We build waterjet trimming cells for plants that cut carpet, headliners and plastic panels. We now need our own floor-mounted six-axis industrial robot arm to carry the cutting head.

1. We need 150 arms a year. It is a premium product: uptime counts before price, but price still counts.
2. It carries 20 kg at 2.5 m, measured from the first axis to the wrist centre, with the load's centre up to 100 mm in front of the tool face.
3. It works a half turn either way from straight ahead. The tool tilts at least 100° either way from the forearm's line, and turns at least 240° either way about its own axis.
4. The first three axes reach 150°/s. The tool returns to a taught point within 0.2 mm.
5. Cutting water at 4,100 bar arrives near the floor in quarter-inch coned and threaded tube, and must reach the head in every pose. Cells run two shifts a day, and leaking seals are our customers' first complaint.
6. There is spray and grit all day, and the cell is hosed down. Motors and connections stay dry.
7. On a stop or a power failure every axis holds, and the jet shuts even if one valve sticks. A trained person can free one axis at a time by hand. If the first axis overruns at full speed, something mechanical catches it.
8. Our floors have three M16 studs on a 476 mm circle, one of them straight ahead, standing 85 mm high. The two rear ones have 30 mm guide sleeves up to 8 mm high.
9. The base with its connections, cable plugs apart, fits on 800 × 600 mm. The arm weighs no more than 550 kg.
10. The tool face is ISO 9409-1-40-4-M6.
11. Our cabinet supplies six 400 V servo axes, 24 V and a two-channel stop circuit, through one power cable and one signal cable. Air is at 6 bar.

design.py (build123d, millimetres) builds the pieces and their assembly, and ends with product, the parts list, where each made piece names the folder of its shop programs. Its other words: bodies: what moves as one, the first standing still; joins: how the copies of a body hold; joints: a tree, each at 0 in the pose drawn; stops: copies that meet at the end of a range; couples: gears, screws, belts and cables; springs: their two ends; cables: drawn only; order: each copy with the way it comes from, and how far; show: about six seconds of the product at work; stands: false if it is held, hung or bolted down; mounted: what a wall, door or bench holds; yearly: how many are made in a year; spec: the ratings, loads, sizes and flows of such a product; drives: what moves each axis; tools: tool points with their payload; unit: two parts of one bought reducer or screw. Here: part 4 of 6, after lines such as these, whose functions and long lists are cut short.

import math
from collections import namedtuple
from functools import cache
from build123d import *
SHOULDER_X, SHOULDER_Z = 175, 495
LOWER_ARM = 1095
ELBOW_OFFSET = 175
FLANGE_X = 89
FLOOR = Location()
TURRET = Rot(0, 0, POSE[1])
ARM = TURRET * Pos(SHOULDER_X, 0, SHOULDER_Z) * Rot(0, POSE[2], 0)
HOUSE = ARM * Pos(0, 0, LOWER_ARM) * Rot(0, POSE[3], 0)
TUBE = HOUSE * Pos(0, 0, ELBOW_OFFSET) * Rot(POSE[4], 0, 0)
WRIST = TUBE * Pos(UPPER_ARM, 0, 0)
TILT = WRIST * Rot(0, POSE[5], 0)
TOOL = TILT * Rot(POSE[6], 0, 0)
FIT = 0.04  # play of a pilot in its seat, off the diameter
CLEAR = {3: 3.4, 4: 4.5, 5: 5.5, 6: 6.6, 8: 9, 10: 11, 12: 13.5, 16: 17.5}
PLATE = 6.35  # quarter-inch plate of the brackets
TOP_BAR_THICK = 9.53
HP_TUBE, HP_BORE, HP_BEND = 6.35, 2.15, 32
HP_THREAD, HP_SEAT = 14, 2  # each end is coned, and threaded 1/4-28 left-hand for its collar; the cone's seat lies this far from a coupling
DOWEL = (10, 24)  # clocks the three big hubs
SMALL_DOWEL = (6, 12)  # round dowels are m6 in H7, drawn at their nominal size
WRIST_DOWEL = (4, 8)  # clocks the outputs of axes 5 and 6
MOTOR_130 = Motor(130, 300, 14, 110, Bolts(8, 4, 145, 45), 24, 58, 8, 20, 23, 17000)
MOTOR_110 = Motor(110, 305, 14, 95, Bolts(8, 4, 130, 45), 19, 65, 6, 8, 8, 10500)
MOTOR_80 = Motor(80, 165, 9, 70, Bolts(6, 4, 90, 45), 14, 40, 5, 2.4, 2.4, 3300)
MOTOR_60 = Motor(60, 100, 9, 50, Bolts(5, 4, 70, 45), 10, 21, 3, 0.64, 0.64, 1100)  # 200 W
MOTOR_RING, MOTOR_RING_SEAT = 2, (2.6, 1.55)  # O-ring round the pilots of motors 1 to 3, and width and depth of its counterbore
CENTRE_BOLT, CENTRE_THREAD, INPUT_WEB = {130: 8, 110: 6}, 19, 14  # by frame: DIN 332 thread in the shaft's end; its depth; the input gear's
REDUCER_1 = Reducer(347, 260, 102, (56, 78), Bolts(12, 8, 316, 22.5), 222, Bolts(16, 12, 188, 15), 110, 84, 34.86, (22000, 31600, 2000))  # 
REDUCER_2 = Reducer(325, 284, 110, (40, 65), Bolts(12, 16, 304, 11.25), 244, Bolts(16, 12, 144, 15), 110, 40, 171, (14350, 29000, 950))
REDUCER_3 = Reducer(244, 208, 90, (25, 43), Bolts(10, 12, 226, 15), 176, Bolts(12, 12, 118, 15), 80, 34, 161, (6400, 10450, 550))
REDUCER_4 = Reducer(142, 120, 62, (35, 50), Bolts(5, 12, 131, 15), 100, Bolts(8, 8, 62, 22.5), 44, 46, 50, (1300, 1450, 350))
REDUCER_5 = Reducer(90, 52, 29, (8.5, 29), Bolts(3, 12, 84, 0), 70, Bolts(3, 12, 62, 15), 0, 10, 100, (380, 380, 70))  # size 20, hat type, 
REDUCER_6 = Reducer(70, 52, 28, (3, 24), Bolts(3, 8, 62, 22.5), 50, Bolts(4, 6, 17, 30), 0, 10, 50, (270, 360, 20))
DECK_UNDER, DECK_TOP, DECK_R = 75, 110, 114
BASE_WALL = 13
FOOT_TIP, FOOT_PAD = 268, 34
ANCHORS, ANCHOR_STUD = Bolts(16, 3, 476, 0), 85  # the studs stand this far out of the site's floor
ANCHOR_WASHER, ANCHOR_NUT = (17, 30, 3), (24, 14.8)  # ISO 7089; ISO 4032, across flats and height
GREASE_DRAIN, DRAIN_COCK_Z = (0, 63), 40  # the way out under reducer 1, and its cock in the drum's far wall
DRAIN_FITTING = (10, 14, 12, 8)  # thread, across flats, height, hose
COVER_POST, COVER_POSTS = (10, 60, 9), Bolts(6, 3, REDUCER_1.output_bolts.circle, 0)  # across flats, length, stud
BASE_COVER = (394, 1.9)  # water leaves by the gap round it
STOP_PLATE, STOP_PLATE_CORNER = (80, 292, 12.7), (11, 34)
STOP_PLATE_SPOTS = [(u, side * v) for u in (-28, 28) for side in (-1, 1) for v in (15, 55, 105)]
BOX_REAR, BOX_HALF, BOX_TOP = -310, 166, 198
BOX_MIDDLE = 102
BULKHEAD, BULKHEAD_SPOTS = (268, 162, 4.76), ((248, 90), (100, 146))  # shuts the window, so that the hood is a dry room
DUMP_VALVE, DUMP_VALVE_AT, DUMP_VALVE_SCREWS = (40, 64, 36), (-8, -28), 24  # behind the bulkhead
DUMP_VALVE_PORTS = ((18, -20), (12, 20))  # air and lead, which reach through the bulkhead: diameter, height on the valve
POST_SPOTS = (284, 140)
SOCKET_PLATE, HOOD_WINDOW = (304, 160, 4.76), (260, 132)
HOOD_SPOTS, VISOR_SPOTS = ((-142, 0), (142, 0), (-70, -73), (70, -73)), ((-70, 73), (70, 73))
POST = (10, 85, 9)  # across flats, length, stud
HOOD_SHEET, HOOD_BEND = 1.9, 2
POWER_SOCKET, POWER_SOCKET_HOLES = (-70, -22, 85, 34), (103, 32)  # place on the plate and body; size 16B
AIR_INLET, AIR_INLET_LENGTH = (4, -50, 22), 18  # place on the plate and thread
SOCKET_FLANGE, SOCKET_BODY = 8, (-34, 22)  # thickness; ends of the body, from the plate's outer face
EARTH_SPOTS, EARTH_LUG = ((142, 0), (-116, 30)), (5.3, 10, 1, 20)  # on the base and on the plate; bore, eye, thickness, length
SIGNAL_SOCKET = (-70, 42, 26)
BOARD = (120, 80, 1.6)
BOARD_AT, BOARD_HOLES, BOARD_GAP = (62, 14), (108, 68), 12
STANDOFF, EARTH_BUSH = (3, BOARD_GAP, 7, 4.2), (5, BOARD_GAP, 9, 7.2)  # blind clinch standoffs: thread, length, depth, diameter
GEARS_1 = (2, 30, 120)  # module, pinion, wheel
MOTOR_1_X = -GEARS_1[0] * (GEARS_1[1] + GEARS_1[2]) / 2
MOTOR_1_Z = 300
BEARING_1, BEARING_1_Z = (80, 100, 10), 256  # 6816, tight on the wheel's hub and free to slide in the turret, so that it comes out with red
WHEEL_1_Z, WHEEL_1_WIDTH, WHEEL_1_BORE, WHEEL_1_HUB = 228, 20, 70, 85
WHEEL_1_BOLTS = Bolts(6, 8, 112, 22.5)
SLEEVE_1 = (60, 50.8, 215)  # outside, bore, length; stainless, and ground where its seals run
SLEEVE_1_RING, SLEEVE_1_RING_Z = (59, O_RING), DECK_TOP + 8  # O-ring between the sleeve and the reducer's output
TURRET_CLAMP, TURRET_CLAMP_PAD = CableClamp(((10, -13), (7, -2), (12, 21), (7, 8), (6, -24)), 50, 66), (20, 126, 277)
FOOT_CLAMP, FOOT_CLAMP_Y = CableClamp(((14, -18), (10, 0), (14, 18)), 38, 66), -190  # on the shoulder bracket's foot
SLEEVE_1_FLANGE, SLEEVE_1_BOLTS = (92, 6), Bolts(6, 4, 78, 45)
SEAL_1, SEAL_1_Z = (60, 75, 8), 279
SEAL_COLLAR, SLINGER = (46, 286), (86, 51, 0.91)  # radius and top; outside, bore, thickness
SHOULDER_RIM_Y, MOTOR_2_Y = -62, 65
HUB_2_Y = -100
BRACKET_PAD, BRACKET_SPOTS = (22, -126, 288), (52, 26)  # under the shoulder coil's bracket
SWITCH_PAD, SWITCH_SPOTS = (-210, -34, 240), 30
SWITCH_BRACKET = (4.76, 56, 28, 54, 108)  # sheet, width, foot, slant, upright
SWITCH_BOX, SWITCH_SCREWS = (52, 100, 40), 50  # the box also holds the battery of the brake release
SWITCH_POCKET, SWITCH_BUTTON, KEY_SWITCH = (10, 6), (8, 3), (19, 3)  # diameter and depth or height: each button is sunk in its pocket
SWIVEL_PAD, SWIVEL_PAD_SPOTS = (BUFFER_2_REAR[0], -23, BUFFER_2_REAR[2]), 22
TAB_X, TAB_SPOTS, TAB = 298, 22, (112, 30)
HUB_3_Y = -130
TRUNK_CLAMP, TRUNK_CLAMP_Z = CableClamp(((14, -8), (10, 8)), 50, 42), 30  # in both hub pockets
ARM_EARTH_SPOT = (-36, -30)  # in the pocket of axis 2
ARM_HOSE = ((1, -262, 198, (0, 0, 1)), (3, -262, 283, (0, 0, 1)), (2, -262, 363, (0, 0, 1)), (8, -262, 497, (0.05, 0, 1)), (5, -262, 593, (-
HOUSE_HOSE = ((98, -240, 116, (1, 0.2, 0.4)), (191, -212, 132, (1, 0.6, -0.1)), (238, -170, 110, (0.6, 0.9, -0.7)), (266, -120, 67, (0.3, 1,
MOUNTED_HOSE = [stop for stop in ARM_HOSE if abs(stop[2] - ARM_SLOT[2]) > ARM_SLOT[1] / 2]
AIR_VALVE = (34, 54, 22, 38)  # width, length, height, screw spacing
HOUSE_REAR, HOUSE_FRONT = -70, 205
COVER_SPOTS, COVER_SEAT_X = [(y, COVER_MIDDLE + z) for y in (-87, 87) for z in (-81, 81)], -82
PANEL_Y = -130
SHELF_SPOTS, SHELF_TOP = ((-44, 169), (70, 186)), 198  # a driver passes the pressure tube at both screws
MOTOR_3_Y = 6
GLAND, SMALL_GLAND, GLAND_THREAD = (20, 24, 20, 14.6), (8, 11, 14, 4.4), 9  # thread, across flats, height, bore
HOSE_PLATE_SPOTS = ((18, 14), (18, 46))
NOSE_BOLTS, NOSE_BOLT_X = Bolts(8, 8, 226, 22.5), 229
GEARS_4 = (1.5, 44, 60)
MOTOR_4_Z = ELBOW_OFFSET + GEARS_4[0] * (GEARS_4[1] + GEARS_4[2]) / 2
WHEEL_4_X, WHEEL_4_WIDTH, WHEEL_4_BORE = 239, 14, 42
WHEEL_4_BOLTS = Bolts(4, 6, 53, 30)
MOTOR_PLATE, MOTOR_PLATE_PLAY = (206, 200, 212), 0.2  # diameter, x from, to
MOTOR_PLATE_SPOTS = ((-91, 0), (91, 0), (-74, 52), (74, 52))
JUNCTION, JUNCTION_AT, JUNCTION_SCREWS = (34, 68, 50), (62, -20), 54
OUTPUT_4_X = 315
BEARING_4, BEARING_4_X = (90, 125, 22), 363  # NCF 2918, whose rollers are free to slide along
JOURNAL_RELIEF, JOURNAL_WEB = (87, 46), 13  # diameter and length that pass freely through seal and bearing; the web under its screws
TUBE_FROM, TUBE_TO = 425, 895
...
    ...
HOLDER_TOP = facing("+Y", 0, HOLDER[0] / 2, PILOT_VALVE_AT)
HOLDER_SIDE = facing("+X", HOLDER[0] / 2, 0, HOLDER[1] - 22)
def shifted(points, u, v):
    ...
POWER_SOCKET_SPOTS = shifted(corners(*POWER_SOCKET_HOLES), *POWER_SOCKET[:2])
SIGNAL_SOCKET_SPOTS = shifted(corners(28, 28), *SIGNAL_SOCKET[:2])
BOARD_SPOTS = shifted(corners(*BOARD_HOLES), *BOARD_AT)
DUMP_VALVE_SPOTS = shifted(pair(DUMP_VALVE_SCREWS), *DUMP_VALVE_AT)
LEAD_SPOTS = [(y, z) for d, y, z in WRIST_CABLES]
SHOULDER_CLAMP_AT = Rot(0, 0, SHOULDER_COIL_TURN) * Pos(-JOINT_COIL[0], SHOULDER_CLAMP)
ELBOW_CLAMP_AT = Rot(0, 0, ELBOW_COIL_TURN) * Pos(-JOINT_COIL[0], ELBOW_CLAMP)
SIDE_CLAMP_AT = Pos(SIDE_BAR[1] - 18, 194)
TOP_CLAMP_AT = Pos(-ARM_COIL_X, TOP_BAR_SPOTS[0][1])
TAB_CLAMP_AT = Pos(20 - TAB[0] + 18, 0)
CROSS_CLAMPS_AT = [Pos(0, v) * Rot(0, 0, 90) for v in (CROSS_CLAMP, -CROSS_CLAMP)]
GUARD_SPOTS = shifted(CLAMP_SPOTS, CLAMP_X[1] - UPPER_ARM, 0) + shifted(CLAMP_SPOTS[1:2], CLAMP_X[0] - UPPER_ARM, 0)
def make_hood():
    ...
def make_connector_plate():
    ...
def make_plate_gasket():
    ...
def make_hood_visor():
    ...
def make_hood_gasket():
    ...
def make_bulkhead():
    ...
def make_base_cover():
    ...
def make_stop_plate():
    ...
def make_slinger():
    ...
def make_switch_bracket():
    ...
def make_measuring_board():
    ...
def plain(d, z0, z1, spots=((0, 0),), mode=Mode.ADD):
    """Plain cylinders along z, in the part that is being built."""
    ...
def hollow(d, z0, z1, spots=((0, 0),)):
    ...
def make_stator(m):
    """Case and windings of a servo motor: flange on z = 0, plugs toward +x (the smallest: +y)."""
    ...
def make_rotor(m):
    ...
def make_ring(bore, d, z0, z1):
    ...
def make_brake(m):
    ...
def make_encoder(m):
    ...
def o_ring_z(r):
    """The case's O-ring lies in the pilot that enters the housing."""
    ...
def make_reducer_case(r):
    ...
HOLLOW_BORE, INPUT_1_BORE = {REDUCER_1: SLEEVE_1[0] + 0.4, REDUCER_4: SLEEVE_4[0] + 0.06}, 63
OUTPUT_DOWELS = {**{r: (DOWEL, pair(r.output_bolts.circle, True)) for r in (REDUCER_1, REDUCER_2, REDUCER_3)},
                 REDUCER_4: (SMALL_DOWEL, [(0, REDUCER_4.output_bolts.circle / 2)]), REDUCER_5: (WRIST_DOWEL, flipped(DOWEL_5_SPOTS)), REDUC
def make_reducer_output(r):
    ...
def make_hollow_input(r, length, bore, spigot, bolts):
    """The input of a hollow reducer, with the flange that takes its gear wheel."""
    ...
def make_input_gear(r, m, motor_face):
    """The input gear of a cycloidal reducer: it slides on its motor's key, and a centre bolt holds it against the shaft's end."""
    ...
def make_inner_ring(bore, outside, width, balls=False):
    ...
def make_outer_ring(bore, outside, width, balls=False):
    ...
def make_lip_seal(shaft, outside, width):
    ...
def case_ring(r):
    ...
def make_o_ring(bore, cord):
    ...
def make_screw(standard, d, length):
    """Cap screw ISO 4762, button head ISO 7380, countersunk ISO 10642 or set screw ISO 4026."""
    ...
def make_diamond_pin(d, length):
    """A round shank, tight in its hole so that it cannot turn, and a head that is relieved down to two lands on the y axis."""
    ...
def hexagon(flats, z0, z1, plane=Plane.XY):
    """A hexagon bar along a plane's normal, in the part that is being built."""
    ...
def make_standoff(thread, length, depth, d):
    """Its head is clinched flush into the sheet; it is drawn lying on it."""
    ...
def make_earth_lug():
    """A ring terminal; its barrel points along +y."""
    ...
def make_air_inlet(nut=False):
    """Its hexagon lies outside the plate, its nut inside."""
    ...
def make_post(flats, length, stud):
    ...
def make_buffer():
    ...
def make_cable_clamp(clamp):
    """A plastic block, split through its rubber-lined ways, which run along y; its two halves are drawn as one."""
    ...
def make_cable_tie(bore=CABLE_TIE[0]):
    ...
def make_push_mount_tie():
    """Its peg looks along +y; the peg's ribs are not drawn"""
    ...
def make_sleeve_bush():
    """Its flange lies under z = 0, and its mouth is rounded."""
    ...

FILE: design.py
def make_drain_cock():
    thread, flats, height, hose = DRAIN_FITTING
    with BuildPart() as part:
        hexagon(flats, 0, 2 * height)
        plain(thread, -BASE_WALL - 2, 0)
        plain(hose - 1, -2 * BASE_WALL, 0)
        with Locations((0, flats / 2, height)):
            Box(4, 8, 18)
    return part.part


def make_dump_valve():
    """Lies on the bulkhead's wet side, where it blows off."""
    with BuildPart() as part:
        extrude(outline(corners(*DUMP_VALVE[:2]), 3), DUMP_VALVE[2])
        for d, v in DUMP_VALVE_PORTS:
            plain(d, -BULKHEAD[2] - 2, 0, [(0, v)])
        hollow(4, 0, 10, pair(DUMP_VALVE_SCREWS))
    return part.part


def make_washer():
    bore, outside, thickness = PLATE_WASHER
    return make_ring(bore, outside, 0, thickness)


def make_anchor_stud():
    with BuildPart() as part:
        plain(ANCHORS.size, -ANCHOR_STUD, 0)
    return part.part


def make_anchor_nut():
    flats, height = ANCHOR_NUT
    with BuildPart() as part:
        hexagon(flats, 0, height)
        hollow(ANCHORS.size, 0, height)
    return part.part


def make_gland(thread, flats, height, bore):
    """Drawn with its cap slack; the insert that closes on the cable is left out."""
    with BuildPart() as part:
        with BuildSketch():
            RegularPolygon(flats / 2, 6, major_radius=False)
        extrude(amount=0.3 * height)
        add(spun([(0, -GLAND_THREAD), (thread / 2, -GLAND_THREAD), (thread / 2, 0), (flats / 2 - 0.5, 0), (flats / 2 - 0.5, height), (0, height)], (4,), flats / 8))
        hollow(bore, -GLAND_THREAD, height)
    return part.part


def make_socket(size, spots, centre):
    """A panel socket: its flange lies on the plate's outer face, its body reaches in through it."""
    spots, (front, back) = shifted(spots, -centre[0], -centre[1]), SOCKET_BODY
    body = outline(corners(*size), 4) if len(size) == 2 else Face(Wire.make_circle(size[0] / 2))
    with BuildPart() as part:
        extrude(Pos(0, 0, front) * body, back - front, dir=(0, 0, 1))
        extrude(outline(corners(2 * spots[0][0] + 10, 2 * spots[0][1] + 10), 4), SOCKET_FLANGE, dir=(0, 0, -1))
        extrude(Pos(0, 0, front) * body.scale(0.85), 14, dir=(0, 0, 1), mode=Mode.SUBTRACT)
        hollow(4, -SOCKET_FLANGE, 0, spots)
    return part.part


def make_junction():
    with BuildPart() as part:
        extrude(outline(corners(*JUNCTION[:2]), 4), JUNCTION[2])
        hollow(CLEAR[4], 0, JUNCTION[2], pair(JUNCTION_SCREWS, True))
    return part.part


def make_brake_release_box():
    """Its buttons are dead unless the key switch on its -y end is held turned."""
    width, length, height = SWITCH_BOX
    with BuildPart() as part:
        extrude(outline(corners(width, length), 5), height)
        with Locations(facing("+X", width / 2 - SWITCH_POCKET[1], 0, height / 2)):
            with GridLocations(20, 12, 3, 2):
                Cylinder(SWITCH_POCKET[0] / 2, SWITCH_POCKET[1], align=UP, mode=Mode.SUBTRACT)
                Cylinder(SWITCH_BUTTON[0] / 2, SWITCH_BUTTON[1], align=UP)
        with Locations(facing("-Y", 0, -length / 2, height / 2)):
            Cylinder(KEY_SWITCH[0] / 2, KEY_SWITCH[1], align=UP)
            Box(8, 2, KEY_SWITCH[1], align=UP, mode=Mode.SUBTRACT)
        hollow(4, 0, 10, pair(SWITCH_SCREWS, True))
    return part.part


def make_air_valve():
    width, length, height, spacing = AIR_VALVE
    with BuildPart() as part:
        extrude(outline(corners(width, length), 3), height)
        plain(16, height, height + 5)
        hollow(CLEAR[4], 0, height, pair(spacing, True))
    return part.part


def make_tube_clamp():
    """The tube runs along y, on the face that the clamp is screwed to."""
    width, length, height, spacing = TUBE_CLAMP
    with BuildPart() as part:
        extrude(outline(corners(width, length), 2), height)
        with Locations((-TUBE_CLAMP_HEEL, 0, 0)):
            Box(width, length, 2 * TUBE_CLAMP_GAP, mode=Mode.SUBTRACT)
        with BuildSketch(Plane.XZ):
            SlotOverall(2 * (HP_TUBE - TUBE_GRIP), HP_TUBE + 0.02, rotation=90)
        extrude(amount=length, both=True, mode=Mode.SUBTRACT)
        hollow(CLEAR[5], 0, height, pair(spacing))
    return part.part


# Each port of a pressure fitting has a cone seat, a collar, and a gland nut whose collet takes the tube's bending off its thread; they are drawn as one with the body
def pressure_port(plane, seat, end):
    """A neck and a gland nut along a plane's normal, bored to the cone's seat, in the part that is being built."""
    flats, height = GLAND_NUT
    add(Solid.make_cylinder(6, end - seat, plane.offset(seat)))
    hexagon(flats, end - height, end, plane)
    add(Solid.make_cylinder(HP_TUBE / 2, end - seat, plane.offset(seat)), mode=Mode.SUBTRACT)


def make_line_coupling():
    flats, length = LINE_COUPLING
    with BuildPart() as part:
        hexagon(flats, -15, 15)
        for way in ("+Z", "-Z"):
            pressure_port(facing(way), 0, length / 2)
    return part.part


def make_line_elbow():
    """Its ports look along -x and +z."""
    (block, seat), (flats, length) = LINE_ELBOW, LINE_COUPLING
    with BuildPart() as part:
        Box(block, flats, block)
        for way in ("-X", "+Z"):
            pressure_port(facing(way), seat, length / 2)
        hollow(HP_BORE, 0, seat)
        add(Solid.make_cylinder(HP_BORE / 2, seat + 1, facing("-X", 1)), mode=Mode.SUBTRACT)
    return part.part


def make_swivel_body():
    """Its port looks along +y."""
    (d, end, seat), (high, port_seat) = SWIVEL_SPINDLE, SWIVEL_PORT
    with BuildPart() as part:
        extrude(outline(corners(*SWIVEL[:2]), 3), SWIVEL[2])
        pressure_port(facing("+Y", z=high), port_seat, port_seat + 20)
        hollow(d + 0.1, 0, d)
        hollow(HP_BORE, 0, high)
        add(Solid.make_cylinder(HP_BORE / 2, port_seat + 1, facing("+Y", 0, -1, high)), mode=Mode.SUBTRACT)
        hollow(5, 0, 12, pair(SWIVEL_SCREWS, True))
    return part.part


def make_swivel_spindle():
    d, end, seat = SWIVEL_SPINDLE
    with BuildPart() as part:
        plain(d, -seat - 4, d - 0.1)
        pressure_port(facing("-Z"), seat, end)
        hollow(HP_BORE, -seat, d)
    return part.part


HEAD_INLET = facing("+Y", z=HEAD_INLET_Z)


def make_cutting_head():
    """Shank, valve body, nozzle nut and focusing tube, from the holder's face."""
    with BuildPart() as part:
        add(turned([(TOOL_BORE - FIT, -44, 0), (29, 0, 58), (20, 58, 76), (7, 76, HEAD_LENGTH)], edge=1))
        pressure_port(HEAD_INLET, *HEAD_PORT)
        hollow(1, 60, HEAD_LENGTH)
    return part.part


# ---------------------------------------------------------------- where everything sits
def on(frame, plane, lift=0):
    return frame * plane.offset(lift).location


def spread(place, spots):
    return [place * Pos(*spot) for spot in spots]


def pin_at(place, spot, pin):
    """Half sunk in a face, with its x axis on the line of centres."""
    return place * Pos(*spot, -pin[1] / 2) * Rot(0, 0, math.degrees(math.atan2(spot[1], spot[0])))


def ring_at(frame, plane, bolts, lift=0):
    return spread(on(frame, plane, lift), circle_of(bolts))


FLIP = Rot(180, 0, 0)
SHOULDER = TURRET * Pos(SHOULDER_X, 0, SHOULDER_Z)
ELBOW = ARM * Pos(0, 0, LOWER_ARM)
AXIS_4 = HOUSE * Pos(0, 0, ELBOW_OFFSET)
OUTPUT_1, OUTPUT_2, OUTPUT_3 = facing("-Z", z=DECK_TOP), facing("-Y", y=HUB_2_Y), facing("-Y", y=HUB_3_Y)
OUTPUT_4, OUTPUT_5, OUTPUT_6 = facing("+X", OUTPUT_4_X), facing("+Y", y=OUTPUT_5_Y), facing("+X", OUTPUT_6_X)

SOCKET_PLATE_X = BOX_REAR - POST[1] - SOCKET_PLATE[2]
SOCKET_PLATE_AT = on(FLOOR, facing("+X", SOCKET_PLATE_X, 0, BOX_MIDDLE))
HOOD_AT = SOCKET_PLATE_AT * Pos(0, 0, -GASKET - HOOD_SHEET)
VISOR_AT = HOOD_AT * Rot(0, 180, 0)
BOARD_PLACE = SOCKET_PLATE_AT * Pos(*BOARD_AT, BOARD_GAP)
HOOD_GASKET_AT = on(FLOOR, BOX_FACE)
EARTH_LUGS_AT = [HOOD_GASKET_AT * Pos(*EARTH_SPOTS[0]), SOCKET_PLATE_AT * Pos(*EARTH_SPOTS[1], EARTH_BUSH[1]), on(ARM, POCKET_2_FLOOR) * Pos(*ARM_EARTH_SPOT)]
BULKHEAD_AT = on(FLOOR, facing("+X", BOX_REAR - BULKHEAD[2], 0, BOX_MIDDLE))
DUMP_VALVE_PLACE = BULKHEAD_AT * Pos(*DUMP_VALVE_AT, BULKHEAD[2])
BASE_COVER_AT = on(FLOOR, DECK_BELOW, COVER_POST[1])
DRAIN_FITTING_AT = on(FLOOR, facing("-Z", *GREASE_DRAIN, DECK_UNDER))
SLEEVE_TOP = DECK_UNDER + SLEEVE_1[2]
SLEEVE_BUSHES_AT = [on(FLOOR, top(DECK_UNDER - SLEEVE_1_FLANGE[1])), on(FLOOR, facing("-Z", z=SLEEVE_TOP + SLINGER[2]))]
BEARING_1_AT = on(TURRET, top(BEARING_1_Z))
STOP_DOG_AT = on(FLOOR, STOP_FLOOR)
RISER_CUP_AT = on(FLOOR, top(RISER_SHIELD_ENDS[1] - RISER_CUP_FLOOR))
INLET_AT = on(FLOOR, outward(INLET_R, INLET_ANGLE, INLET_Z))
SWIVEL_PLATE_AT = on(TURRET, top(SWIVEL_PAD[2]))
SWIVEL_Z = SWIVEL_PAD[2] + PLATE
TURRET_CLAMP_AT, FOOT_CLAMP_AT = on(TURRET, TURRET_CLAMP_FACE), TURRET * Pos(BRACKET_PAD[0], FOOT_CLAMP_Y, BRACKET_PAD[2] + PLATE)
TRUNK_CLAMPS_AT = [on(ARM, face) for face in TRUNK_CLAMP_FACES]
PUSH_MOUNTS_AT, ARM_TIES_AT, HOUSE_TIES_AT = ([on(frame, Plane(stop[:3], x_dir=Vector(0, 1, 0).cross(Vector(stop[3])), z_dir=stop[3])) for stop in stops]
                                              for frame, stops in ((ARM, MOUNTED_HOSE), (ARM, [stop for stop in ARM_HOSE if stop not in MOUNTED_HOSE]), (HOUSE, HOUSE_HOSE)))
WHEEL_1_AT = TURRET * Pos(0, 0, WHEEL_1_Z)
PINION_1_AT = TURRET * Pos(MOTOR_1_X, 0, WHEEL_1_Z - 2) * Rot(0, 0, 180 / GEARS_1[1])
MOTOR_1_AT = on(TURRET, MOTOR_1_FACE) * FLIP
ROTOR_1_AT = PINION_1_AT * Pos(0, 0, MOTOR_1_Z - WHEEL_1_Z + 2) * FLIP
ROTOR_2_AT = on(SHOULDER, facing("-Y", y=MOTOR_2_Y))
MOTOR_2_AT = ROTOR_2_AT * Rot(0, 0, -90)
ROTOR_3_AT = on(HOUSE, facing("-Y", y=MOTOR_3_Y))
MOTOR_3_AT = ROTOR_3_AT * Rot(0, 0, 90)
IN_RING_SEAT = Pos(0, 0, MOTOR_RING_SEAT[1] / 2)
MOTOR_PLATE_AT = on(HOUSE, PLATE_SEAT)
JUNCTION_PLACE = MOTOR_PLATE_AT * Pos(-JUNCTION_AT[0], JUNCTION_AT[1], MOTOR_PLATE_THICK)
MOTOR_4_AT = on(HOUSE, facing("+X", MOTOR_PLATE[1], 0, MOTOR_4_Z))
WHEEL_4_AT = on(AXIS_4, facing("-X", WHEEL_4_X))
PINION_4_AT = on(HOUSE, facing("-X", WHEEL_4_X + 1, 0, MOTOR_4_Z)) * Rot(0, 0, 180 / GEARS_4[1])
ROTOR_4_AT = PINION_4_AT * Pos(0, 0, WHEEL_4_X + 1 - MOTOR_PLATE[1]) * FLIP
BEARING_4_AT = facing("+X", BEARING_4_X)
TUBE_END_AT = on(TUBE, facing("+X", TUBE_TO))
WRIST_SOCKETS_AT = on(WRIST, NECK_FLOOR, WRIST_SOCKET_PLATE[1])
LEAD_SOCKETS_AT = spread(WRIST_SOCKETS_AT, flipped(LEAD_SPOTS))
HARNESS_CLAMP_AT = WRIST_SOCKETS_AT * Pos(0, 0, CLAMP_POST[1])
ROTOR_5_AT, ROTOR_6_AT = on(WRIST, MOTOR_5_SEAT), on(WRIST, MOTOR_6_SEAT)
MOTOR_5_AT = ROTOR_5_AT * Rot(0, 0, 180)
TILT_AT = TILT * Rot(-90, 0, 0)
INPUT_5_AT = on(WRIST, facing("-Y"))
WAVE_5_PULLEY_AT = INPUT_5_AT * Pos(0, 0, PULLEY_Y)
MITRE_SHAFT_AT = TILT_AT * Rot(0, 0, 180 / MITRE[1])
MITRE_WHEEL_AT = on(TILT, facing("+X"))
MITRE_PINS_AT = [on(place, facing("+X", -MITRE_PIN[1] / 2, 0, MITRE_PIN_Z)) for place in (MITRE_SHAFT_AT, MITRE_WHEEL_AT)]
SHAFT_BEARINGS_AT = [TILT_AT * Pos(0, 0, y) for y in BEARING_6_Y] + [MITRE_WHEEL_AT * Pos(0, 0, x) for x in BEARING_6_X] + [INPUT_5_AT * Pos(0, 0, y) for y in BEARING_5_INPUT_Y]
SHAFT_SPACERS_AT = [SHAFT_BEARINGS_AT[k] * Pos(0, 0, -SHAFT_SPACER[2]) for k in (2, 3, 5)]
PULLEYS_AT = [ROTOR_5_AT * Pos(0, 0, PULLEY_Y - CHANNEL_Y), WAVE_5_PULLEY_AT, ROTOR_6_AT * Pos(0, 0, PULLEY_Y - CHANNEL_Y), MITRE_SHAFT_AT * Pos(0, 0, PULLEY_Y)]
BELT_FLANGES_AT = [place * Pos(0, 0, PULLEY_LENGTH) for place in PULLEYS_AT[1::2]]
BELT_Z = PULLEY_Y + PULLEY_HUB + 1.5
SIDES = [WRIST * turn * facing("-Y").location for turn in (Location(), FLIP)]
CLAMPS_AT = [TUBE * turn * Plane((x, 0, 0), x_dir=(0, -1, 0), z_dir=(1, 0, 0)).location for x in CLAMP_X for turn in (Location(), FLIP)]
TOOL_FLANGE_AT = on(TOOL, OUTPUT_6)
ADAPTER_AT = on(TOOL, facing("+X", FLANGE_X))
CROSS_PLATE_AT = ADAPTER_AT * Pos(0, 0, ADAPTER[1])
HOLDER_AT = CROSS_PLATE_AT * Pos(0, 0, PLATE)
HEAD_AT = HOLDER_AT * Pos(0, 0, HOLDER[1])
VALVES_AT = [on(ARM, VALVE_FACE), on(HOLDER_AT, HOLDER_TOP)]
HUB_DOWELS_AT = [pin_at(on(frame, plane), (0, side * r.output_bolts.circle / 2), DOWEL) for frame, plane, r, side in ((FLOOR, OUTPUT_1, REDUCER_1, -1), (ARM, OUTPUT_2, REDUCER_2, 1), (ELBOW, OUTPUT_3, REDUCER_3, 1))]
SMALL_DOWELS_AT = [pin_at(place, spot, SMALL_DOWEL) for place, spots in ((on(HOUSE, NOSE_SEAT), pair(NOSE_BOLTS.circle)), (on(WRIST, NECK_FACE), [(0, WRIST_BOLTS.circle / 2)]),
                                                                         (on(TUBE, OUTPUT_4) * Rot(0, 180, 0), OUTPUT_DOWELS[REDUCER_4][1]), (ADAPTER_AT, [(0, TOOL_BOLTS.circle / 2)])) for spot in spots]
WRIST_DOWELS_AT = [pin_at(place, spot, WRIST_DOWEL) for place, r in ((TOOL_FLANGE_AT, REDUCER_6), (on(TILT, OUTPUT_5), REDUCER_5)) for spot in OUTPUT_DOWELS[r][1]]

SHOULDER_BRACKET_AT = on(SHOULDER, facing("-Y", 0, SHOULDER_PLATE_Y + PLATE_PACK + PLATE, -SHOULDER_PLATE_DROP))
ELBOW_BRACKET_AT = on(HOUSE, facing("-Y", 0, ELBOW_PLATE_Y + PLATE_PACK + PLATE, ELBOW_PLATE_RISE))
LINERS_AT = [SHOULDER_BRACKET_AT * Pos(0, 0, PLATE) * Rot(0, 0, SHOULDER_PLATE_TURN), ELBOW_BRACKET_AT * Pos(0, 0, PLATE)]
PACKS_AT = [liner * Pos(0, 0, COIL_PLATE_THICK) for liner in LINERS_AT]

PADS_AT = [LINERS_AT[0] * SHOULDER_CLAMP_AT, LINERS_AT[1] * ELBOW_CLAMP_AT, on(TURRET, BIGHT_CLAMP_FACE)]
ON_PAD = Pos(0, 0, CLAMP_PAD)
COILS_AT = [liner * ON_PAD * Rot(0, 0, turn) * Pos(0, 0, HP_TUBE / 2) for liner, turn in zip(LINERS_AT, (SHOULDER_COIL_TURN, ELBOW_COIL_TURN))]
ARM_COIL_AT = on(AXIS_4, facing("-X", ARM_COIL_X))
# One tie on the coil's lead, and one under every other turn
COIL_TIE_BORE = HP_TUBE / 2 + PILOT_BESIDE + PILOT_TUBE / 2
COIL_TIES_AT = [on(AXIS_4, Plane((x + (COIL_TIE_BORE - HP_TUBE) / 2, y, z), x_dir=out, z_dir=along)) for x, y, z, out, along in (
    (ARM_COIL_X, ARM_COIL[0], 20, (0, 1, 0), (0, 0, 1)), *((ARM_COIL_X - ARM_COIL[1] * (turn + 0.25), 0, -ARM_COIL[0], (0, 0, -1), (-ARM_COIL[1], -2 * math.pi * ARM_COIL[0], 0)) for turn in range(1, ARM_COIL[2], 2)))]
SIDE_BAR_AT, TOP_BAR_AT, TAB_AT = on(HOUSE, PANEL_FACE), on(HOUSE, TOP_BAR_FACE), on(TURRET, TAB_FACE)
ON_PLATE, ON_TOP_BAR = Pos(0, 0, PLATE), TOP_BAR_AT * Pos(0, 0, TOP_BAR_THICK)
HOSE_PLATE_AT = on(HOUSE, HOSE_FACE)
TUBE_CLAMPS_AT = [TAB_AT * ON_PLATE * TAB_CLAMP_AT, PADS_AT[0] * ON_PAD, PADS_AT[1] * ON_PAD, SIDE_BAR_AT * ON_PLATE * SIDE_CLAMP_AT, ON_TOP_BAR * TOP_CLAMP_AT,
                  *(CROSS_PLATE_AT * ON_PLATE * place for place in CROSS_CLAMPS_AT), PADS_AT[2] * ON_PAD, on(FLOOR, INLET_CLAMP_FACE)]
SWITCH_BRACKET_AT = on(TURRET, SWITCH_FACE)
SWITCH_JOG = 3 * SWITCH_BRACKET[0]
SWITCH_BOX_AT = SWITCH_BRACKET_AT * Pos(0, SWITCH_BRACKET[2] + (SWITCH_JOG + SWITCH_BRACKET[3]) * math.sqrt(0.5) + SWITCH_BRACKET[4] / 2, SWITCH_JOG + (SWITCH_BRACKET[3] - SWITCH_JOG) * math.sqrt(0.5)) * FLIP
INPUT_1_LENGTH, INPUT_4_LENGTH = WHEEL_1_Z - DECK_TOP, OUTPUT_4_X - WHEEL_4_X


# ---------------------------------------------------------------- pressure line
# Water, 4100 bar: inlet, riser, swivel, feed and crossing tube, shoulder coil, elbow coil, side tube, forearm coil, tool tube, cutting head. The pump's line to the inlet belongs to the cell.
def seen_from(place, frame, *points):
    """Points of a frame, in the coordinates of a piece that is placed so."""
    return [(place.inverse() * frame * Pos(p)).position for p in points]


def between(a, b, distance):
    return Vector(a) + (Vector(b) - Vector(a)).normalized() * distance


def coupling_between(frame, a, b, distance):
    return on(frame, Plane(between(a, b, distance), z_dir=Vector(b) - Vector(a)))


def leaving(place, radius, pitch, turns):
    """The end of a joint coil's last turn, and the corner that its tangent runs to, on the lower arm."""
    return seen_from(ARM, place * Rot(0, 0, 360 * turns), *((-radius, -along, pitch * turns) for along in (0, COIL_TAIL)))


def coil_quarter(k):
    """The point and the heading of the forearm coil after so many quarter turns, seen from axis 4."""
    plain_turns = [(ARM_COIL_X - ARM_COIL[1] * turn, ARM_COIL[0], 0, 0) for turn in range(ARM_COIL[2])]
    start, end = (*plain_turns, *LAST_TURNS)[k // 4:k // 4 + 2]
    x, radius, rise, lean = (a + (b - a) * (k % 4) / 4 for a, b in zip(start, end))
    (y, z), (dy, dz) = polar(radius, -90 * k), polar(1, -90 * k - 90)
    return Vector(x - lean * z, y, z + rise), Vector((end[0] - start[0]) / (2 * math.pi * radius) - lean * dz, dy, dz)


ON_TUBE = HP_TUBE / 2
TAB_TUBE = (TAB_X - TAB_CLAMP_AT.position.X, MOTOR_2_Y + PLATE + ON_TUBE)
SIDE_TUBE = (SIDE_CLAMP_AT.position.X, PANEL_Y - PLATE - ON_TUBE)
COIL_START, ELBOW_WINDING = (-JOINT_COIL[0], 0, 0), (*JOINT_COIL[:2], ELBOW_TURNS)
SHOULDER_TAIL, ELBOW_TAIL = leaving(COILS_AT[0], *JOINT_COIL), leaving(COILS_AT[1], *ELBOW_WINDING)
TAIL_ENDS = [between(SHOULDER_TAIL[1], ELBOW_TAIL[1], ARM_COUPLING + seat) for seat in (-HP_SEAT, HP_SEAT)]
KINK, BIGHT = (*TAB_TUBE, FEED_KINK), (BIGHT_OUTER[0], BIGHT_Y, BIGHT_OUTER[1])
SIDE_START, SIDE_KINK, SIDE_END = SIDE_RUN[0], (SIDE_RUN[1][0], SIDE_TUBE[1], SIDE_RUN[1][1]), (*SIDE_TUBE, SIDE_RUN[1][1])
CROSS_X, HEAD_INLET_X = FLANGE_X + ADAPTER[1] + PLATE + ON_TUBE, FLANGE_X + ADAPTER[1] + PLATE + HOLDER[1] + HEAD_INLET_Z
LINE_ELBOWS_AT = [HOUSE * Pos(SIDE_END), on(TOOL, Plane((CROSS_X, LAST_STRAIGHT[1], CROSS_CLAMP), x_dir=(0, 1, 0), z_dir=(1, 0, 0)))]
LINE_COUPLINGS_AT = [coupling_between(TURRET, BIGHT, KINK, BIGHT_COUPLING), coupling_between(ARM, SHOULDER_TAIL[1], ELBOW_TAIL[1], ARM_COUPLING), coupling_between(HOUSE, SIDE_START, SIDE_KINK, SIDE_COUPLING),
                     on(COILS_AT[0], facing("+Y", -JOINT_COIL[0], SHOULDER_COUPLING))]

RISER = Tube([(*polar(INLET_R - HP_SEAT, INLET_ANGLE), INLET_Z), (0, 0, INLET_Z), (0, 0, SWIVEL_Z - SWIVEL_SPINDLE[2])])
FEED_TUBE = Tube([(0, SWIVEL_PORT[1], SWIVEL_Z + SWIVEL_PORT[0]), (0, FEED_RISE_Y, SWIVEL_Z + SWIVEL_PORT[0]), (0, FEED_RISE_Y, FEED_TOP), (*TAB_TUBE, FEED_TOP), KINK, between(BIGHT, KINK, BIGHT_COUPLING + HP_SEAT)])
CROSSING_TUBE = Tube([between(BIGHT, KINK, BIGHT_COUPLING - HP_SEAT), BIGHT, *((BIGHT_INNER[0], y, BIGHT_INNER[1]) for y in (BIGHT_Y, BIGHT_NEAR_Y)),
                      *seen_from(TURRET, COILS_AT[0], *((-JOINT_COIL[0], along, 0) for along in (BIGHT_RETURN, SHOULDER_COUPLING + HP_SEAT)))])
SHOULDER_COIL = Tube([(-JOINT_COIL[0], SHOULDER_COUPLING - HP_SEAT, 0), COIL_START], JOINT_COIL, seen_from(COILS_AT[0], ARM, *SHOULDER_TAIL, TAIL_ENDS[0]))
ELBOW_COIL = Tube([*seen_from(COILS_AT[1], HOUSE, between(SIDE_START, SIDE_KINK, SIDE_COUPLING - HP_SEAT), SIDE_START), (-JOINT_COIL[0], ELBOW_LEAD, 0), COIL_START],
                  ELBOW_WINDING, seen_from(COILS_AT[1], ARM, *ELBOW_TAIL, TAIL_ENDS[1]))
SIDE_RUN_TUBE = Tube([between(SIDE_START, SIDE_KINK, SIDE_COUPLING + HP_SEAT), SIDE_KINK, between(SIDE_END, SIDE_KINK, LINE_ELBOW[1])])
PLAIN_TURNS = Tube([*seen_from(ARM_COIL_AT, HOUSE, (*SIDE_TUBE, SIDE_END[2] + LINE_ELBOW[1]), (*SIDE_TUBE, ARCH[0]), (ARM_COIL_X, ARM_COIL[0], ARCH[1])), (-ARM_COIL[0], 0, 0)], ARM_COIL)
WRIST_TURNS = [coil_quarter(4 * ARM_COIL[2] + k) for k in range(LAST_QUARTERS + 1)]
COIL_STRAIGHT = seen_from(AXIS_4, TOOL, *((CROSS_X, y, CROSS_CLAMP) for y in (LAST_STRAIGHT[0], LAST_STRAIGHT[1] - LINE_ELBOW[1])))
TOOL_TUBE = Tube([(CROSS_X + LINE_ELBOW[1], LAST_STRAIGHT[1], CROSS_CLAMP), *((CROSS_X + TOOL_TUBE_BOW[0], LAST_STRAIGHT[1], z) for z in (CROSS_CLAMP, TOOL_TUBE_BOW[1])),
                  *((CROSS_X, y, -CROSS_CLAMP) for y in (LAST_STRAIGHT[1], TOOL_TUBE_SIDE[0])), *TOOL_TUBE_CORNERS,
                  *((HEAD_INLET_X, y, TOOL_TUBE_SIDE[2]) for y in (TOOL_TUBE_SIDE[1], 0)), (HEAD_INLET_X, 0, HEAD_PORT[0])], wide=dict.fromkeys((5, 6), TOOL_TUBE_SWEEP))


def make_riser():
    return tube_part(RISER)


def make_riser_shield():
    """Keeps the cables off the riser, and leads a leak out at its ends."""
    r, z = RISER_SHIELD_ENDS
    run = [Vector(*polar(r, INLET_ANGLE), INLET_Z), Vector(RISER.lead[1]), Vector(0, 0, z)]
    with BuildPart() as part:
        add(Solid.sweep(Plane(run[0], z_dir=run[1] - run[0]) * tube_wall(*RISER_SHIELD), bent_line(run, RISER.wide)))
    return part.part


def make_feed_tube():
    return tube_part(FEED_TUBE)


def make_crossing_tube():
    return tube_part(CROSSING_TUBE)


def make_joint_coil():
    return tube_part(SHOULDER_COIL)


def make_elbow_coil():
    return tube_part(ELBOW_COIL)


def make_side_tube():
    return tube_part(SIDE_RUN_TUBE)


def make_arm_coil():
    return tube_part(PLAIN_TURNS)


def make_arm_coil_extension():
    """The turns that lean with the wrist, and the straight end across the tool. It counts from axis 4."""
    start, end = COIL_STRAIGHT
    points, headings = zip(*WRIST_TURNS, (start, end - start))
    with BuildPart() as part:
        add(Solid.sweep(Plane(points[0], z_dir=headings[0]) * tube_wall(), Edge.make_spline(list(points), [heading.normalized() for heading in headings], scale=False)))
        add(tube_part(Tube(COIL_STRAIGHT)), clean=False)
    return part.part


def make_tool_tube():
    return tube_part(TOOL_TUBE)


# ---------------------------------------------------------------- screws
def set_screw_at(place, r, z):
    return [on(place, facing("+X", r, 0, z))]


def cable_clamp_screws(clamp, *places):
    return [spot for place in places for spot in spread(place * Pos(0, 0, clamp.height), pair(clamp.spacing))]


def clamp_screws(*numbers):
    return [spot for k in numbers for spot in spread(TUBE_CLAMPS_AT[k] * Pos(0, 0, TUBE_CLAMP[2]), pair(TUBE_CLAMP[3]))]


CAP, BUTTON, SUNK, GRUB = "ISO4762", "ISO7380", "ISO10642", "ISO4026"
# what they hold: standard, thread, length, body, places. All go in with thread locker, and the grease plugs with thread sealant; neither is drawn
SCREWS = {
    "base": (CAP, 16, 60, "base", ring_at(FLOOR, DECK_BELOW, REDUCER_1.output_bolts)),
    "sleeve 1": (CAP, 6, 20, "base", ring_at(FLOOR, DECK_BELOW, SLEEVE_1_BOLTS, SLEEVE_1_FLANGE[1])),
    "connector plate": (SUNK, 6, 16, "base", spread(SOCKET_PLATE_AT * FLIP, corners(*POST_SPOTS))),
    "hood": (BUTTON, 5, 8, "base", spread(VISOR_AT, HOOD_SPOTS)),
    "visor": (BUTTON, 5, 10, "base", spread(VISOR_AT * Pos(0, 0, HOOD_SHEET), VISOR_SPOTS)),
    "earth": (BUTTON, 5, 8, "base", [EARTH_LUGS_AT[0] * Pos(0, 0, EARTH_LUG[2])]),
    "plate earth": (BUTTON, 5, 8, "base", [EARTH_LUGS_AT[1] * Pos(0, 0, EARTH_LUG[2])]),
    "arm earth": (BUTTON, 5, 8, "lower arm", [EARTH_LUGS_AT[2] * Pos(0, 0, EARTH_LUG[2])]),
    "bulkhead": (BUTTON, 5, 12, "base", [place * FLIP for place in spread(BULKHEAD_AT, BULKHEAD_SCREWS)]),
    "dump valve": (BUTTON, 4, 12, "base", [place * FLIP for place in spread(BULKHEAD_AT, DUMP_VALVE_SPOTS)]),
    "base cover": (BUTTON, 6, 12, "base", ring_at(BASE_COVER_AT, top(BASE_COVER[1]), COVER_POSTS)),
    "stop plate": (SUNK, 8, 25, "base", spread(on(FLOOR, STOP_FACE, STOP_PLATE[2]), STOP_PLATE_SPOTS)),
    "riser cup": (GRUB, 4, 4, "base", [on(RISER_CUP_AT, CUP_SCREW.plane)]),
    "swivel": (CAP, 5, 16, "turret", spread(SWIVEL_PLATE_AT * FLIP, pair(SWIVEL_SCREWS, True))),
    "swivel plate": (CAP, 6, 16, "turret", spread(on(TURRET, SWIVEL_FACE, PLATE), pair(SWIVEL_PAD_SPOTS, True))),
    "turret clamp": (CAP, 6, 60, "turret", cable_clamp_screws(TURRET_CLAMP, TURRET_CLAMP_AT)),
    "foot clamp": (CAP, 6, 45, "turret", cable_clamp_screws(FOOT_CLAMP, FOOT_CLAMP_AT)),
    "trunk clamps": (CAP, 6, 60, "lower arm", cable_clamp_screws(TRUNK_CLAMP, *TRUNK_CLAMPS_AT)),
    **{f"input gear {axis}": (CAP, CENTRE_BOLT[m.frame], 30, f"rotor {axis}", [on(place, top(m.shaft_length + INPUT_WEB))]) for axis, m, place in ((2, MOTOR_130, ROTOR_2_AT), (3, MOTOR_110, ROTOR_3_AT))},
    "sockets": (BUTTON, 4, 12, "base", spread(SOCKET_PLATE_AT * Pos(0, 0, SOCKET_PLATE[2]), POWER_SOCKET_SPOTS + SIGNAL_SOCKET_SPOTS)),
    "board": (BUTTON, 3, 6, "base", spread(BOARD_PLACE * Pos(0, 0, BOARD[2]), corners(*BOARD_HOLES))),
    "case 1": (CAP, 12, 45, "turret", ring_at(TURRET, OUTPUT_1, REDUCER_1.case_bolts, -REDUCER_1.flange[0])),
    "wheel 1": (CAP, 6, 30, "input 1", ring_at(WHEEL_1_AT, top(WHEEL_1_WIDTH), WHEEL_1_BOLTS)),
    "pinion 1": (GRUB, 5, 8, "rotor 1", [on(PINION_1_AT, PINION_1_SIZES.holes[0].plane)]),
    "motor 1": (CAP, 8, 30, "turret", ring_at(TURRET, MOTOR_1_FACE, MOTOR_110.bolts, MOTOR_110.flange)),
    "grease 1": (GRUB, 10, 10, "turret", spread(on(TURRET, GREASE_1.plane, -1), GREASE_1.spots)),
    "grease 2": (GRUB, 10, 10, "turret", spread(on(TURRET, GREASE_2.plane), GREASE_2.spots)),
    "case 2": (CAP, 12, 45, "turret", ring_at(SHOULDER, OUTPUT_2, REDUCER_2.case_bolts, -REDUCER_2.flange[0])),
    "motor 2": (CAP, 8, 30, "turret", ring_at(TURRET, MOTOR_2_FACE, MOTOR_130.bolts, MOTOR_130.flange)),
    "switch bracket": (CAP, 6, 12, "turret", spread(SWITCH_BRACKET_AT * Pos(0, 0, SWITCH_BRACKET[0]), pair(SWITCH_SPOTS))),
    "switch box": (BUTTON, 4, 12, "turret", spread(SWITCH_BOX_AT * FLIP * Pos(0, 0, SWITCH_BRACKET[0]), pair(SWITCH_SCREWS, True))),
    "hub 2": (CAP, 16, 60, "lower arm", ring_at(ARM, POCKET_2_FLOOR, REDUCER_2.output_bolts)),
    "hub 3": (CAP, 12, 45, "lower arm", ring_at(ARM, POCKET_3_FLOOR, REDUCER_3.output_bolts)),
    "case 3": (CAP, 10, 40, "arm house", ring_at(HOUSE, OUTPUT_3, REDUCER_3.case_bolts, -REDUCER_3.flange[0])),
    "motor 3": (CAP, 8, 30, "arm house", ring_at(HOUSE, MOTOR_3_FACE, MOTOR_110.bolts, MOTOR_110.flange)),
    "grease 3": (GRUB, 10, 10, "arm house", spread(on(HOUSE, GREASE_3.plane), GREASE_3.spots)),
    **{f"grease 4 {job}": (GRUB, 10, 10, "arm house", [on(HOUSE, holes.plane, -3)]) for job, holes in zip(("filler", "drain"), GREASE_4)},
    "grease 6": (GRUB, 6, 8, "tilt", [on(TILT_AT, GREASE_6.plane, -0.5)]),
    "case 4": (CAP, 5, 25, "arm house", ring_at(HOUSE, REDUCER_4_SEAT, REDUCER_4.case_bolts, REDUCER_4.flange[1] - REDUCER_4.flange[0])),
    "journal": (CAP, 8, 25, "forearm", ring_at(TUBE, OUTPUT_4, REDUCER_4.output_bolts, JOURNAL_WEB)),
    "wheel 4": (CAP, 4, 20, "input 4", ring_at(WHEEL_4_AT, top(WHEEL_4_WIDTH), WHEEL_4_BOLTS)),
    "pinion 4": (GRUB, 5, 6, "rotor 4", [on(PINION_4_AT, PINION_4_SIZES.holes[0].plane)]),
    "motor 4": (CAP, 6, 20, "arm house", ring_at(MOTOR_4_AT * FLIP, top(MOTOR_80.flange), MOTOR_80.bolts)),
    "motor plate": (CAP, 6, 25, "arm house", spread(MOTOR_PLATE_AT * Pos(0, 0, MOTOR_PLATE_THICK), MOTOR_PLATE_SPOTS)),
    "junction": (CAP, 4, 60, "arm house", spread(JUNCTION_PLACE * Pos(0, 0, JUNCTION[2]), pair(JUNCTION_SCREWS, True))),
    "nose": (CAP, 8, 40, "arm house", ring_at(HOUSE, NOSE_SEAT, NOSE_BOLTS, NOSE_BOLT_X - HOUSE_FRONT)),
    "rear cover": (CAP, 6, 20, "arm house", spread(on(HOUSE, facing("-X", COVER_SEAT_X)), COVER_SPOTS)),
    "wrist": (CAP, 6, 25, "forearm", ring_at(WRIST, NECK_FACE, WRIST_BOLTS, WRIST_FLANGE)),
    "harness clamp": (CAP, 6, 20, "forearm", spread(HARNESS_CLAMP_AT * Pos(0, 0, HARNESS_CLAMP[1]), CLAMP_POST_SPOTS)),
    **{job: (CAP, 3, 12, "forearm", ring_at(INPUT_5_AT, top(INPUT_FLANGE_FACE), bolts)) for job, bolts in (("case 5", REDUCER_5.case_bolts), ("input flange", INPUT_FLANGE_BOLTS))},
    "carrier": (BUTTON, 3, 10, "tilt", ring_at(MITRE_WHEEL_AT, top(CARRIER_FACE), CARRIER_BOLTS)),
    "tilt housing": (CAP, 3, 20, "tilt", spread(on(TILT_AT, top(TILT_HALF - TILT_SCREW_SEAT[1])), TILT_SPOTS)),
    "trunnion": (CAP, 4, 30, "tilt", ring_at(TILT_AT, top(TRUNNION_FACE), TRUNNION_BOLTS)),
    "case 6": (CAP, 3, 25, "tilt", ring_at(TILT, OUTPUT_6, REDUCER_6.case_bolts, -REDUCER_6.flange[0] - 3.5)),
    "motor 5": (CAP, 5, 12, "forearm", ring_at(ROTOR_5_AT, top(WRIST_PLATE[2]), MOTOR_60.bolts)),
    "motor 6": (CAP, 5, 12, "forearm", ring_at(ROTOR_6_AT, top(WRIST_PLATE[2]), MOTOR_60.bolts)),
    "plate 5": (CAP, 4, 16, "forearm", spread(ROTOR_5_AT * Pos(0, 0, WRIST_PLATE[2]), corners(*WRIST_PLATE_SPOTS))),
    "plate 6": (CAP, 4, 16, "forearm", spread(ROTOR_6_AT * Pos(0, 0, WRIST_PLATE[2]), corners(*WRIST_PLATE_SPOTS))),
    **{f"pulley on {body}": (GRUB, 3, 4, body, set_screw_at(place, KEY_TOP + 4, PULLEY_SCREW_Z)) for body, place in zip(("rotor 5", "input 5", "rotor 6", "mitre shaft"), PULLEYS_AT) if body != "input 5"},
    **{f"belt flange {k}": (BUTTON, 4, 8, body, [place * Pos(0, 0, BELT_FLANGE[1])]) for k, (body, place) in enumerate(zip(("input 5", "mitre shaft"), BELT_FLANGES_AT), 1)},
    **{f"wrist cover {k}": (SUNK, 3, 12, "forearm", spread(side * Pos(0, 0, GUARD_Y), WRIST_COVER_SPOTS)) for k, side in enumerate(SIDES, 1)},
    "tool flange": (CAP, 4, 12, "flange", ring_at(TOOL_FLANGE_AT, top(4), REDUCER_6.output_bolts)),
    "tool": (CAP, 6, 100, "flange", ring_at(HOLDER_AT, top(HOLDER_SEAT), TOOL_BOLTS)),
    "cutting head": (GRUB, 6, 8, "flange", spread(on(HOLDER_AT, HOLDER_SIDE, (TOOL_BORE - FIT - HOLDER[0]) / 2 + 8), pair(20, True))),
    **{f"valve {k}": (CAP, 4, 30, body, spread(place * Pos(0, 0, AIR_VALVE[2]), pair(AIR_VALVE[3], True))) for k, (body, place) in enumerate(zip(("lower arm", "flange"), VALVES_AT), 1)},
    "shoulder bracket": (CAP, 8, 20, "turret", spread(on(TURRET, BRACKET_FACE, PLATE), corners(*BRACKET_SPOTS))),
    "elbow bracket": (BUTTON, 8, 20, "arm house", spread(on(HOUSE, PANEL_FACE, PLATE), SHELF_SPOTS)),
    **{f"liner {k}": (BUTTON, 8, 30, body, [place * Pos(0, 0, -PLATE) * FLIP for place in spread(liner, circle_of(SPACERS))]) for k, (body, liner) in enumerate(zip(("turret", "arm house"), LINERS_AT), 1)},
    **{f"coil plate {k}": (BUTTON, 8, 25, body, ring_at(liner, top(PLATE_PACK), SPACERS, PLATE_WASHER[2])) for k, (body, liner) in enumerate(zip(("turret", "arm house"), LINERS_AT), 1)},
    "tab": (CAP, 6, 16, "turret", spread(TAB_AT * ON_PLATE, pair(TAB_SPOTS))),
    "side bar": (BUTTON, 8, 20, "arm house", spread(SIDE_BAR_AT * ON_PLATE, SIDE_BAR_SPOTS)),
    "top bar": (CAP, 6, 20, "arm house", spread(ON_TOP_BAR, flipped(TOP_BAR_SPOTS))),
    "hose plate": (CAP, 6, 16, "arm house", spread(HOSE_PLATE_AT * ON_PLATE, HOSE_PLATE_SPOTS)),
    "manifold": (CAP, 5, 16, "arm house", spread(HOSE_PLATE_AT * ON_PLATE, MANIFOLD_SCREWS)),
    **{f"tube clamp {k + 1}": (CAP, 5, length, body, clamp_screws(k)) for k, (body, length) in enumerate(zip(["turret"] * 2 + ["arm house"] * 3 + ["flange"] * 2 + ["turret", "base"], (18, 30, 30, 18, 20, 18, 18, 30, 20)))},
    **{f"guard clamp {k}": (CAP, 6, 30, "forearm", spread(on(place, CLAMP_CUTS[0].plane), CLAMP_SCREW_SPOTS)) for k, place in enumerate(CLAMPS_AT, 1)},

    **{f"guard {k}": (BUTTON, 5, 16, "forearm", spread(side * Pos(0, 0, GUARD_Y + GUARD[2]), GUARD_SPOTS)) for k, side in enumerate(SIDES, 1)},
}


def screw_name(standard, d, length):
    kind = {CAP: "Cap", BUTTON: "Button", SUNK: "Countersunk", GRUB: "Set"}[standard]
    return f"{kind} screw M{d}x{length}"


def screws(*size):
    """All copies of one size of screw."""
    screw = make_screw(*size)
    return [place * screw for entry in SCREWS.values() if entry[:3] == size for place in entry[4]]


def screw_copies(job):
    jobs = list(SCREWS)
    before = sum(len(SCREWS[other][4]) for other in jobs[:jobs.index(job)] if SCREWS[other][:3] == SCREWS[job][:3])
    return [f"{screw_name(*SCREWS[job][:3])}-{before + k + 1}" for k in range(len(SCREWS[job][4]))]


def copies(part, *places):
    return [place * part for place in places]


if __name__ == "__main__":
    assembly = Compound(children=[
        FLOOR * make_base(),  # Base-1
        *copies(make_anchor_stud(), *ring_at(FLOOR, top(ANCHOR_STUD), ANCHORS)),  # Anchor stud
        *copies(make_ring(*ANCHOR_WASHER[:2], 0, ANCHOR_WASHER[2]), *ring_at(FLOOR, top(FOOT_PAD), ANCHORS)),  # Anchor washer
        *copies(make_anchor_nut(), *ring_at(FLOOR, top(FOOT_PAD), ANCHORS, ANCHOR_WASHER[2])),  # Anchor nut
        on(FLOOR, top(DECK_UNDER)) * make_axis_1_sleeve(),  # Axis 1 sleeve-1
        on(FLOOR, top(SLEEVE_TOP)) * make_slinger(),  # Slinger-1
        *copies(make_sleeve_bush(), *SLEEVE_BUSHES_AT),  # Sleeve bush
        *copies(make_post(*COVER_POST), *ring_at(FLOOR, DECK_BELOW, COVER_POSTS)),  # Cover post
        BASE_COVER_AT * make_base_cover(),  # Base cover-1
        DRAIN_FITTING_AT * make_gland(*DRAIN_FITTING),  # Drain fitting-1
        on(FLOOR, DRAIN_COCK_FACE) * make_drain_cock(),  # Drain cock-1
        BULKHEAD_AT * make_bulkhead(),  # Bulkhead-1
        DUMP_VALVE_PLACE * make_dump_valve(),  # Air dump valve-1
        STOP_DOG_AT * make_stop_dog(),  # Stop dog-1
        *copies(make_crush_tube(), *(on(STOP_DOG_AT, seat.plane) for seat in CRUSH_SEATS)),  # Crush tube
        on(FLOOR, STOP_FACE) * make_stop_plate(),  # Stop plate-1
        on(FLOOR, top(SLEEVE_1_RING_Z)) * make_o_ring(*SLEEVE_1_RING),  # Sleeve O-ring-1
        HOOD_AT * make_hood(),  # Connector hood-1
        VISOR_AT * make_hood_visor(),  # Hood visor-1
        SOCKET_PLATE_AT * make_connector_plate(),  # Connector plate-1
        SOCKET_PLATE_AT * Pos(0, 0, -(GASKET + GASKET_SHEET) / 2) * make_plate_gasket(),  # Plate gasket-1
        HOOD_GASKET_AT * make_hood_gasket(),  # Hood gasket-1
        SOCKET_PLATE_AT * Pos(*AIR_INLET[:2]) * make_air_inlet(),  # Air inlet-1
        SOCKET_PLATE_AT * Pos(*AIR_INLET[:2], SOCKET_PLATE[2]) * make_air_inlet(nut=True),  # Air inlet nut-1
        SOCKET_PLATE_AT * Pos(*EARTH_SPOTS[1]) * make_standoff(*EARTH_BUSH),  # Earth bush-1
        *copies(make_earth_lug(), *EARTH_LUGS_AT),  # Earth lug
        *copies(make_post(*POST), *spread(on(FLOOR, BOX_FACE), corners(*POST_SPOTS))),  # Hood post
        SOCKET_PLATE_AT * Pos(*POWER_SOCKET[:2]) * make_socket(POWER_SOCKET[2:], POWER_SOCKET_SPOTS, POWER_SOCKET),  # Power socket-1
        SOCKET_PLATE_AT * Pos(*SIGNAL_SOCKET[:2]) * make_socket(SIGNAL_SOCKET[2:], SIGNAL_SOCKET_SPOTS, SIGNAL_SOCKET),  # Signal socket-1
        *copies(make_standoff(*STANDOFF), *spread(SOCKET_PLATE_AT, BOARD_SPOTS)),  # Standoff
        BOARD_PLACE * make_measuring_board(),  # Measuring board-1
        on(FLOOR, OUTPUT_1) * make_reducer_output(REDUCER_1),  # Reducer 1 output-1
        on(TURRET, OUTPUT_1) * make_reducer_case(REDUCER_1),  # Reducer 1 case-1
        on(TURRET, OUTPUT_1) * make_hollow_input(REDUCER_1, INPUT_1_LENGTH, INPUT_1_BORE, WHEEL_1_BORE, WHEEL_1_BOLTS),  # Reducer 1 input-1
        on(TURRET, OUTPUT_1, o_ring_z(REDUCER_1)) * make_o_ring(*case_ring(REDUCER_1)),  # O-ring 1-1
        WHEEL_1_AT * make_axis_1_wheel(),  # Axis 1 wheel-1
        BEARING_1_AT * make_inner_ring(*BEARING_1, balls=True),  # Wheel bearing inner ring-1
        BEARING_1_AT * make_outer_ring(*BEARING_1, balls=True),  # Wheel bearing outer ring-1
        PINION_1_AT * make_axis_1_pinion(),  # Axis 1 pinion-1
        TURRET * make_turret(),  # Turret-1
        on(TURRET, top(SEAL_1_Z)) * make_lip_seal(*SEAL_1),  # Axis 1 sleeve seal-1
        *copies(make_stator(MOTOR_110), MOTOR_1_AT, MOTOR_3_AT),  # Motor 110 stator
        *copies(make_rotor(MOTOR_110), ROTOR_1_AT, ROTOR_3_AT),  # Motor 110 rotor
        *copies(make_brake(MOTOR_110), MOTOR_1_AT, MOTOR_3_AT),  # Motor 110 brake
        *copies(make_encoder(MOTOR_110), MOTOR_1_AT, MOTOR_3_AT),  # Motor 110 encoder
        *copies(make_o_ring(MOTOR_110.pilot, MOTOR_RING), *(place * IN_RING_SEAT for place in (MOTOR_1_AT, MOTOR_3_AT))),  # Motor 110 O-ring
        SWITCH_BRACKET_AT * make_switch_bracket(),  # Switch bracket-1
        SWITCH_BOX_AT * make_brake_release_box(),  # Brake release box-1
        TURRET_CLAMP_AT * make_cable_clamp(TURRET_CLAMP),  # Turret cable clamp-1
        FOOT_CLAMP_AT * make_cable_clamp(FOOT_CLAMP),  # Shoulder cable clamp-1
        *copies(make_cable_clamp(TRUNK_CLAMP), *TRUNK_CLAMPS_AT),  # Trunk clamp
        *copies(make_push_mount_tie(), *PUSH_MOUNTS_AT),  # Push-mount tie
        *copies(make_cable_tie(), *ARM_TIES_AT, *HOUSE_TIES_AT),  # Cable tie
        on(SHOULDER, OUTPUT_2) * make_reducer_case(REDUCER_2),  # Reducer 2 case-1
        on(ARM, OUTPUT_2) * make_reducer_output(REDUCER_2),  # Reducer 2 output-1
        on(SHOULDER, OUTPUT_2) * make_input_gear(REDUCER_2, MOTOR_130, MOTOR_2_Y - HUB_2_Y),  # Reducer 2 input-1
        on(SHOULDER, OUTPUT_2, o_ring_z(REDUCER_2)) * make_o_ring(*case_ring(REDUCER_2)),  # O-ring 2-1
        MOTOR_2_AT * make_stator(MOTOR_130),  # Motor 130 stator-1
        ROTOR_2_AT * make_rotor(MOTOR_130),  # Motor 130 rotor-1
        MOTOR_2_AT * make_brake(MOTOR_130),  # Motor 130 brake-1
        MOTOR_2_AT * make_encoder(MOTOR_130),  # Motor 130 encoder-1
        MOTOR_2_AT * IN_RING_SEAT * make_o_ring(MOTOR_130.pilot, MOTOR_RING),  # Motor 130 O-ring-1
        ARM * make_lower_arm(),  # Lower arm-1
        *copies(make_diamond_pin(*DOWEL), *HUB_DOWELS_AT),  # Hub dowel
        *copies(make_buffer(), on(TURRET, REAR_BUFFER_FACE), on(TURRET, FRONT_BUFFER_FACE), on(HOUSE, BUFFER_3_FACE), on(HOUSE, BUFFER_3_REAR_FACE)),  # Buffer
        on(HOUSE, OUTPUT_3) * make_reducer_case(REDUCER_3),  # Reducer 3 case-1
        on(ELBOW, OUTPUT_3) * make_reducer_output(REDUCER_3),  # Reducer 3 output-1
        on(HOUSE, OUTPUT_3) * make_input_gear(REDUCER_3, MOTOR_110, MOTOR_3_Y - HUB_3_Y),  # Reducer 3 input-1
        on(HOUSE, OUTPUT_3, o_ring_z(REDUCER_3)) * make_o_ring(*case_ring(REDUCER_3)),  # O-ring 3-1
        HOUSE * make_arm_house(),  # Arm house-1
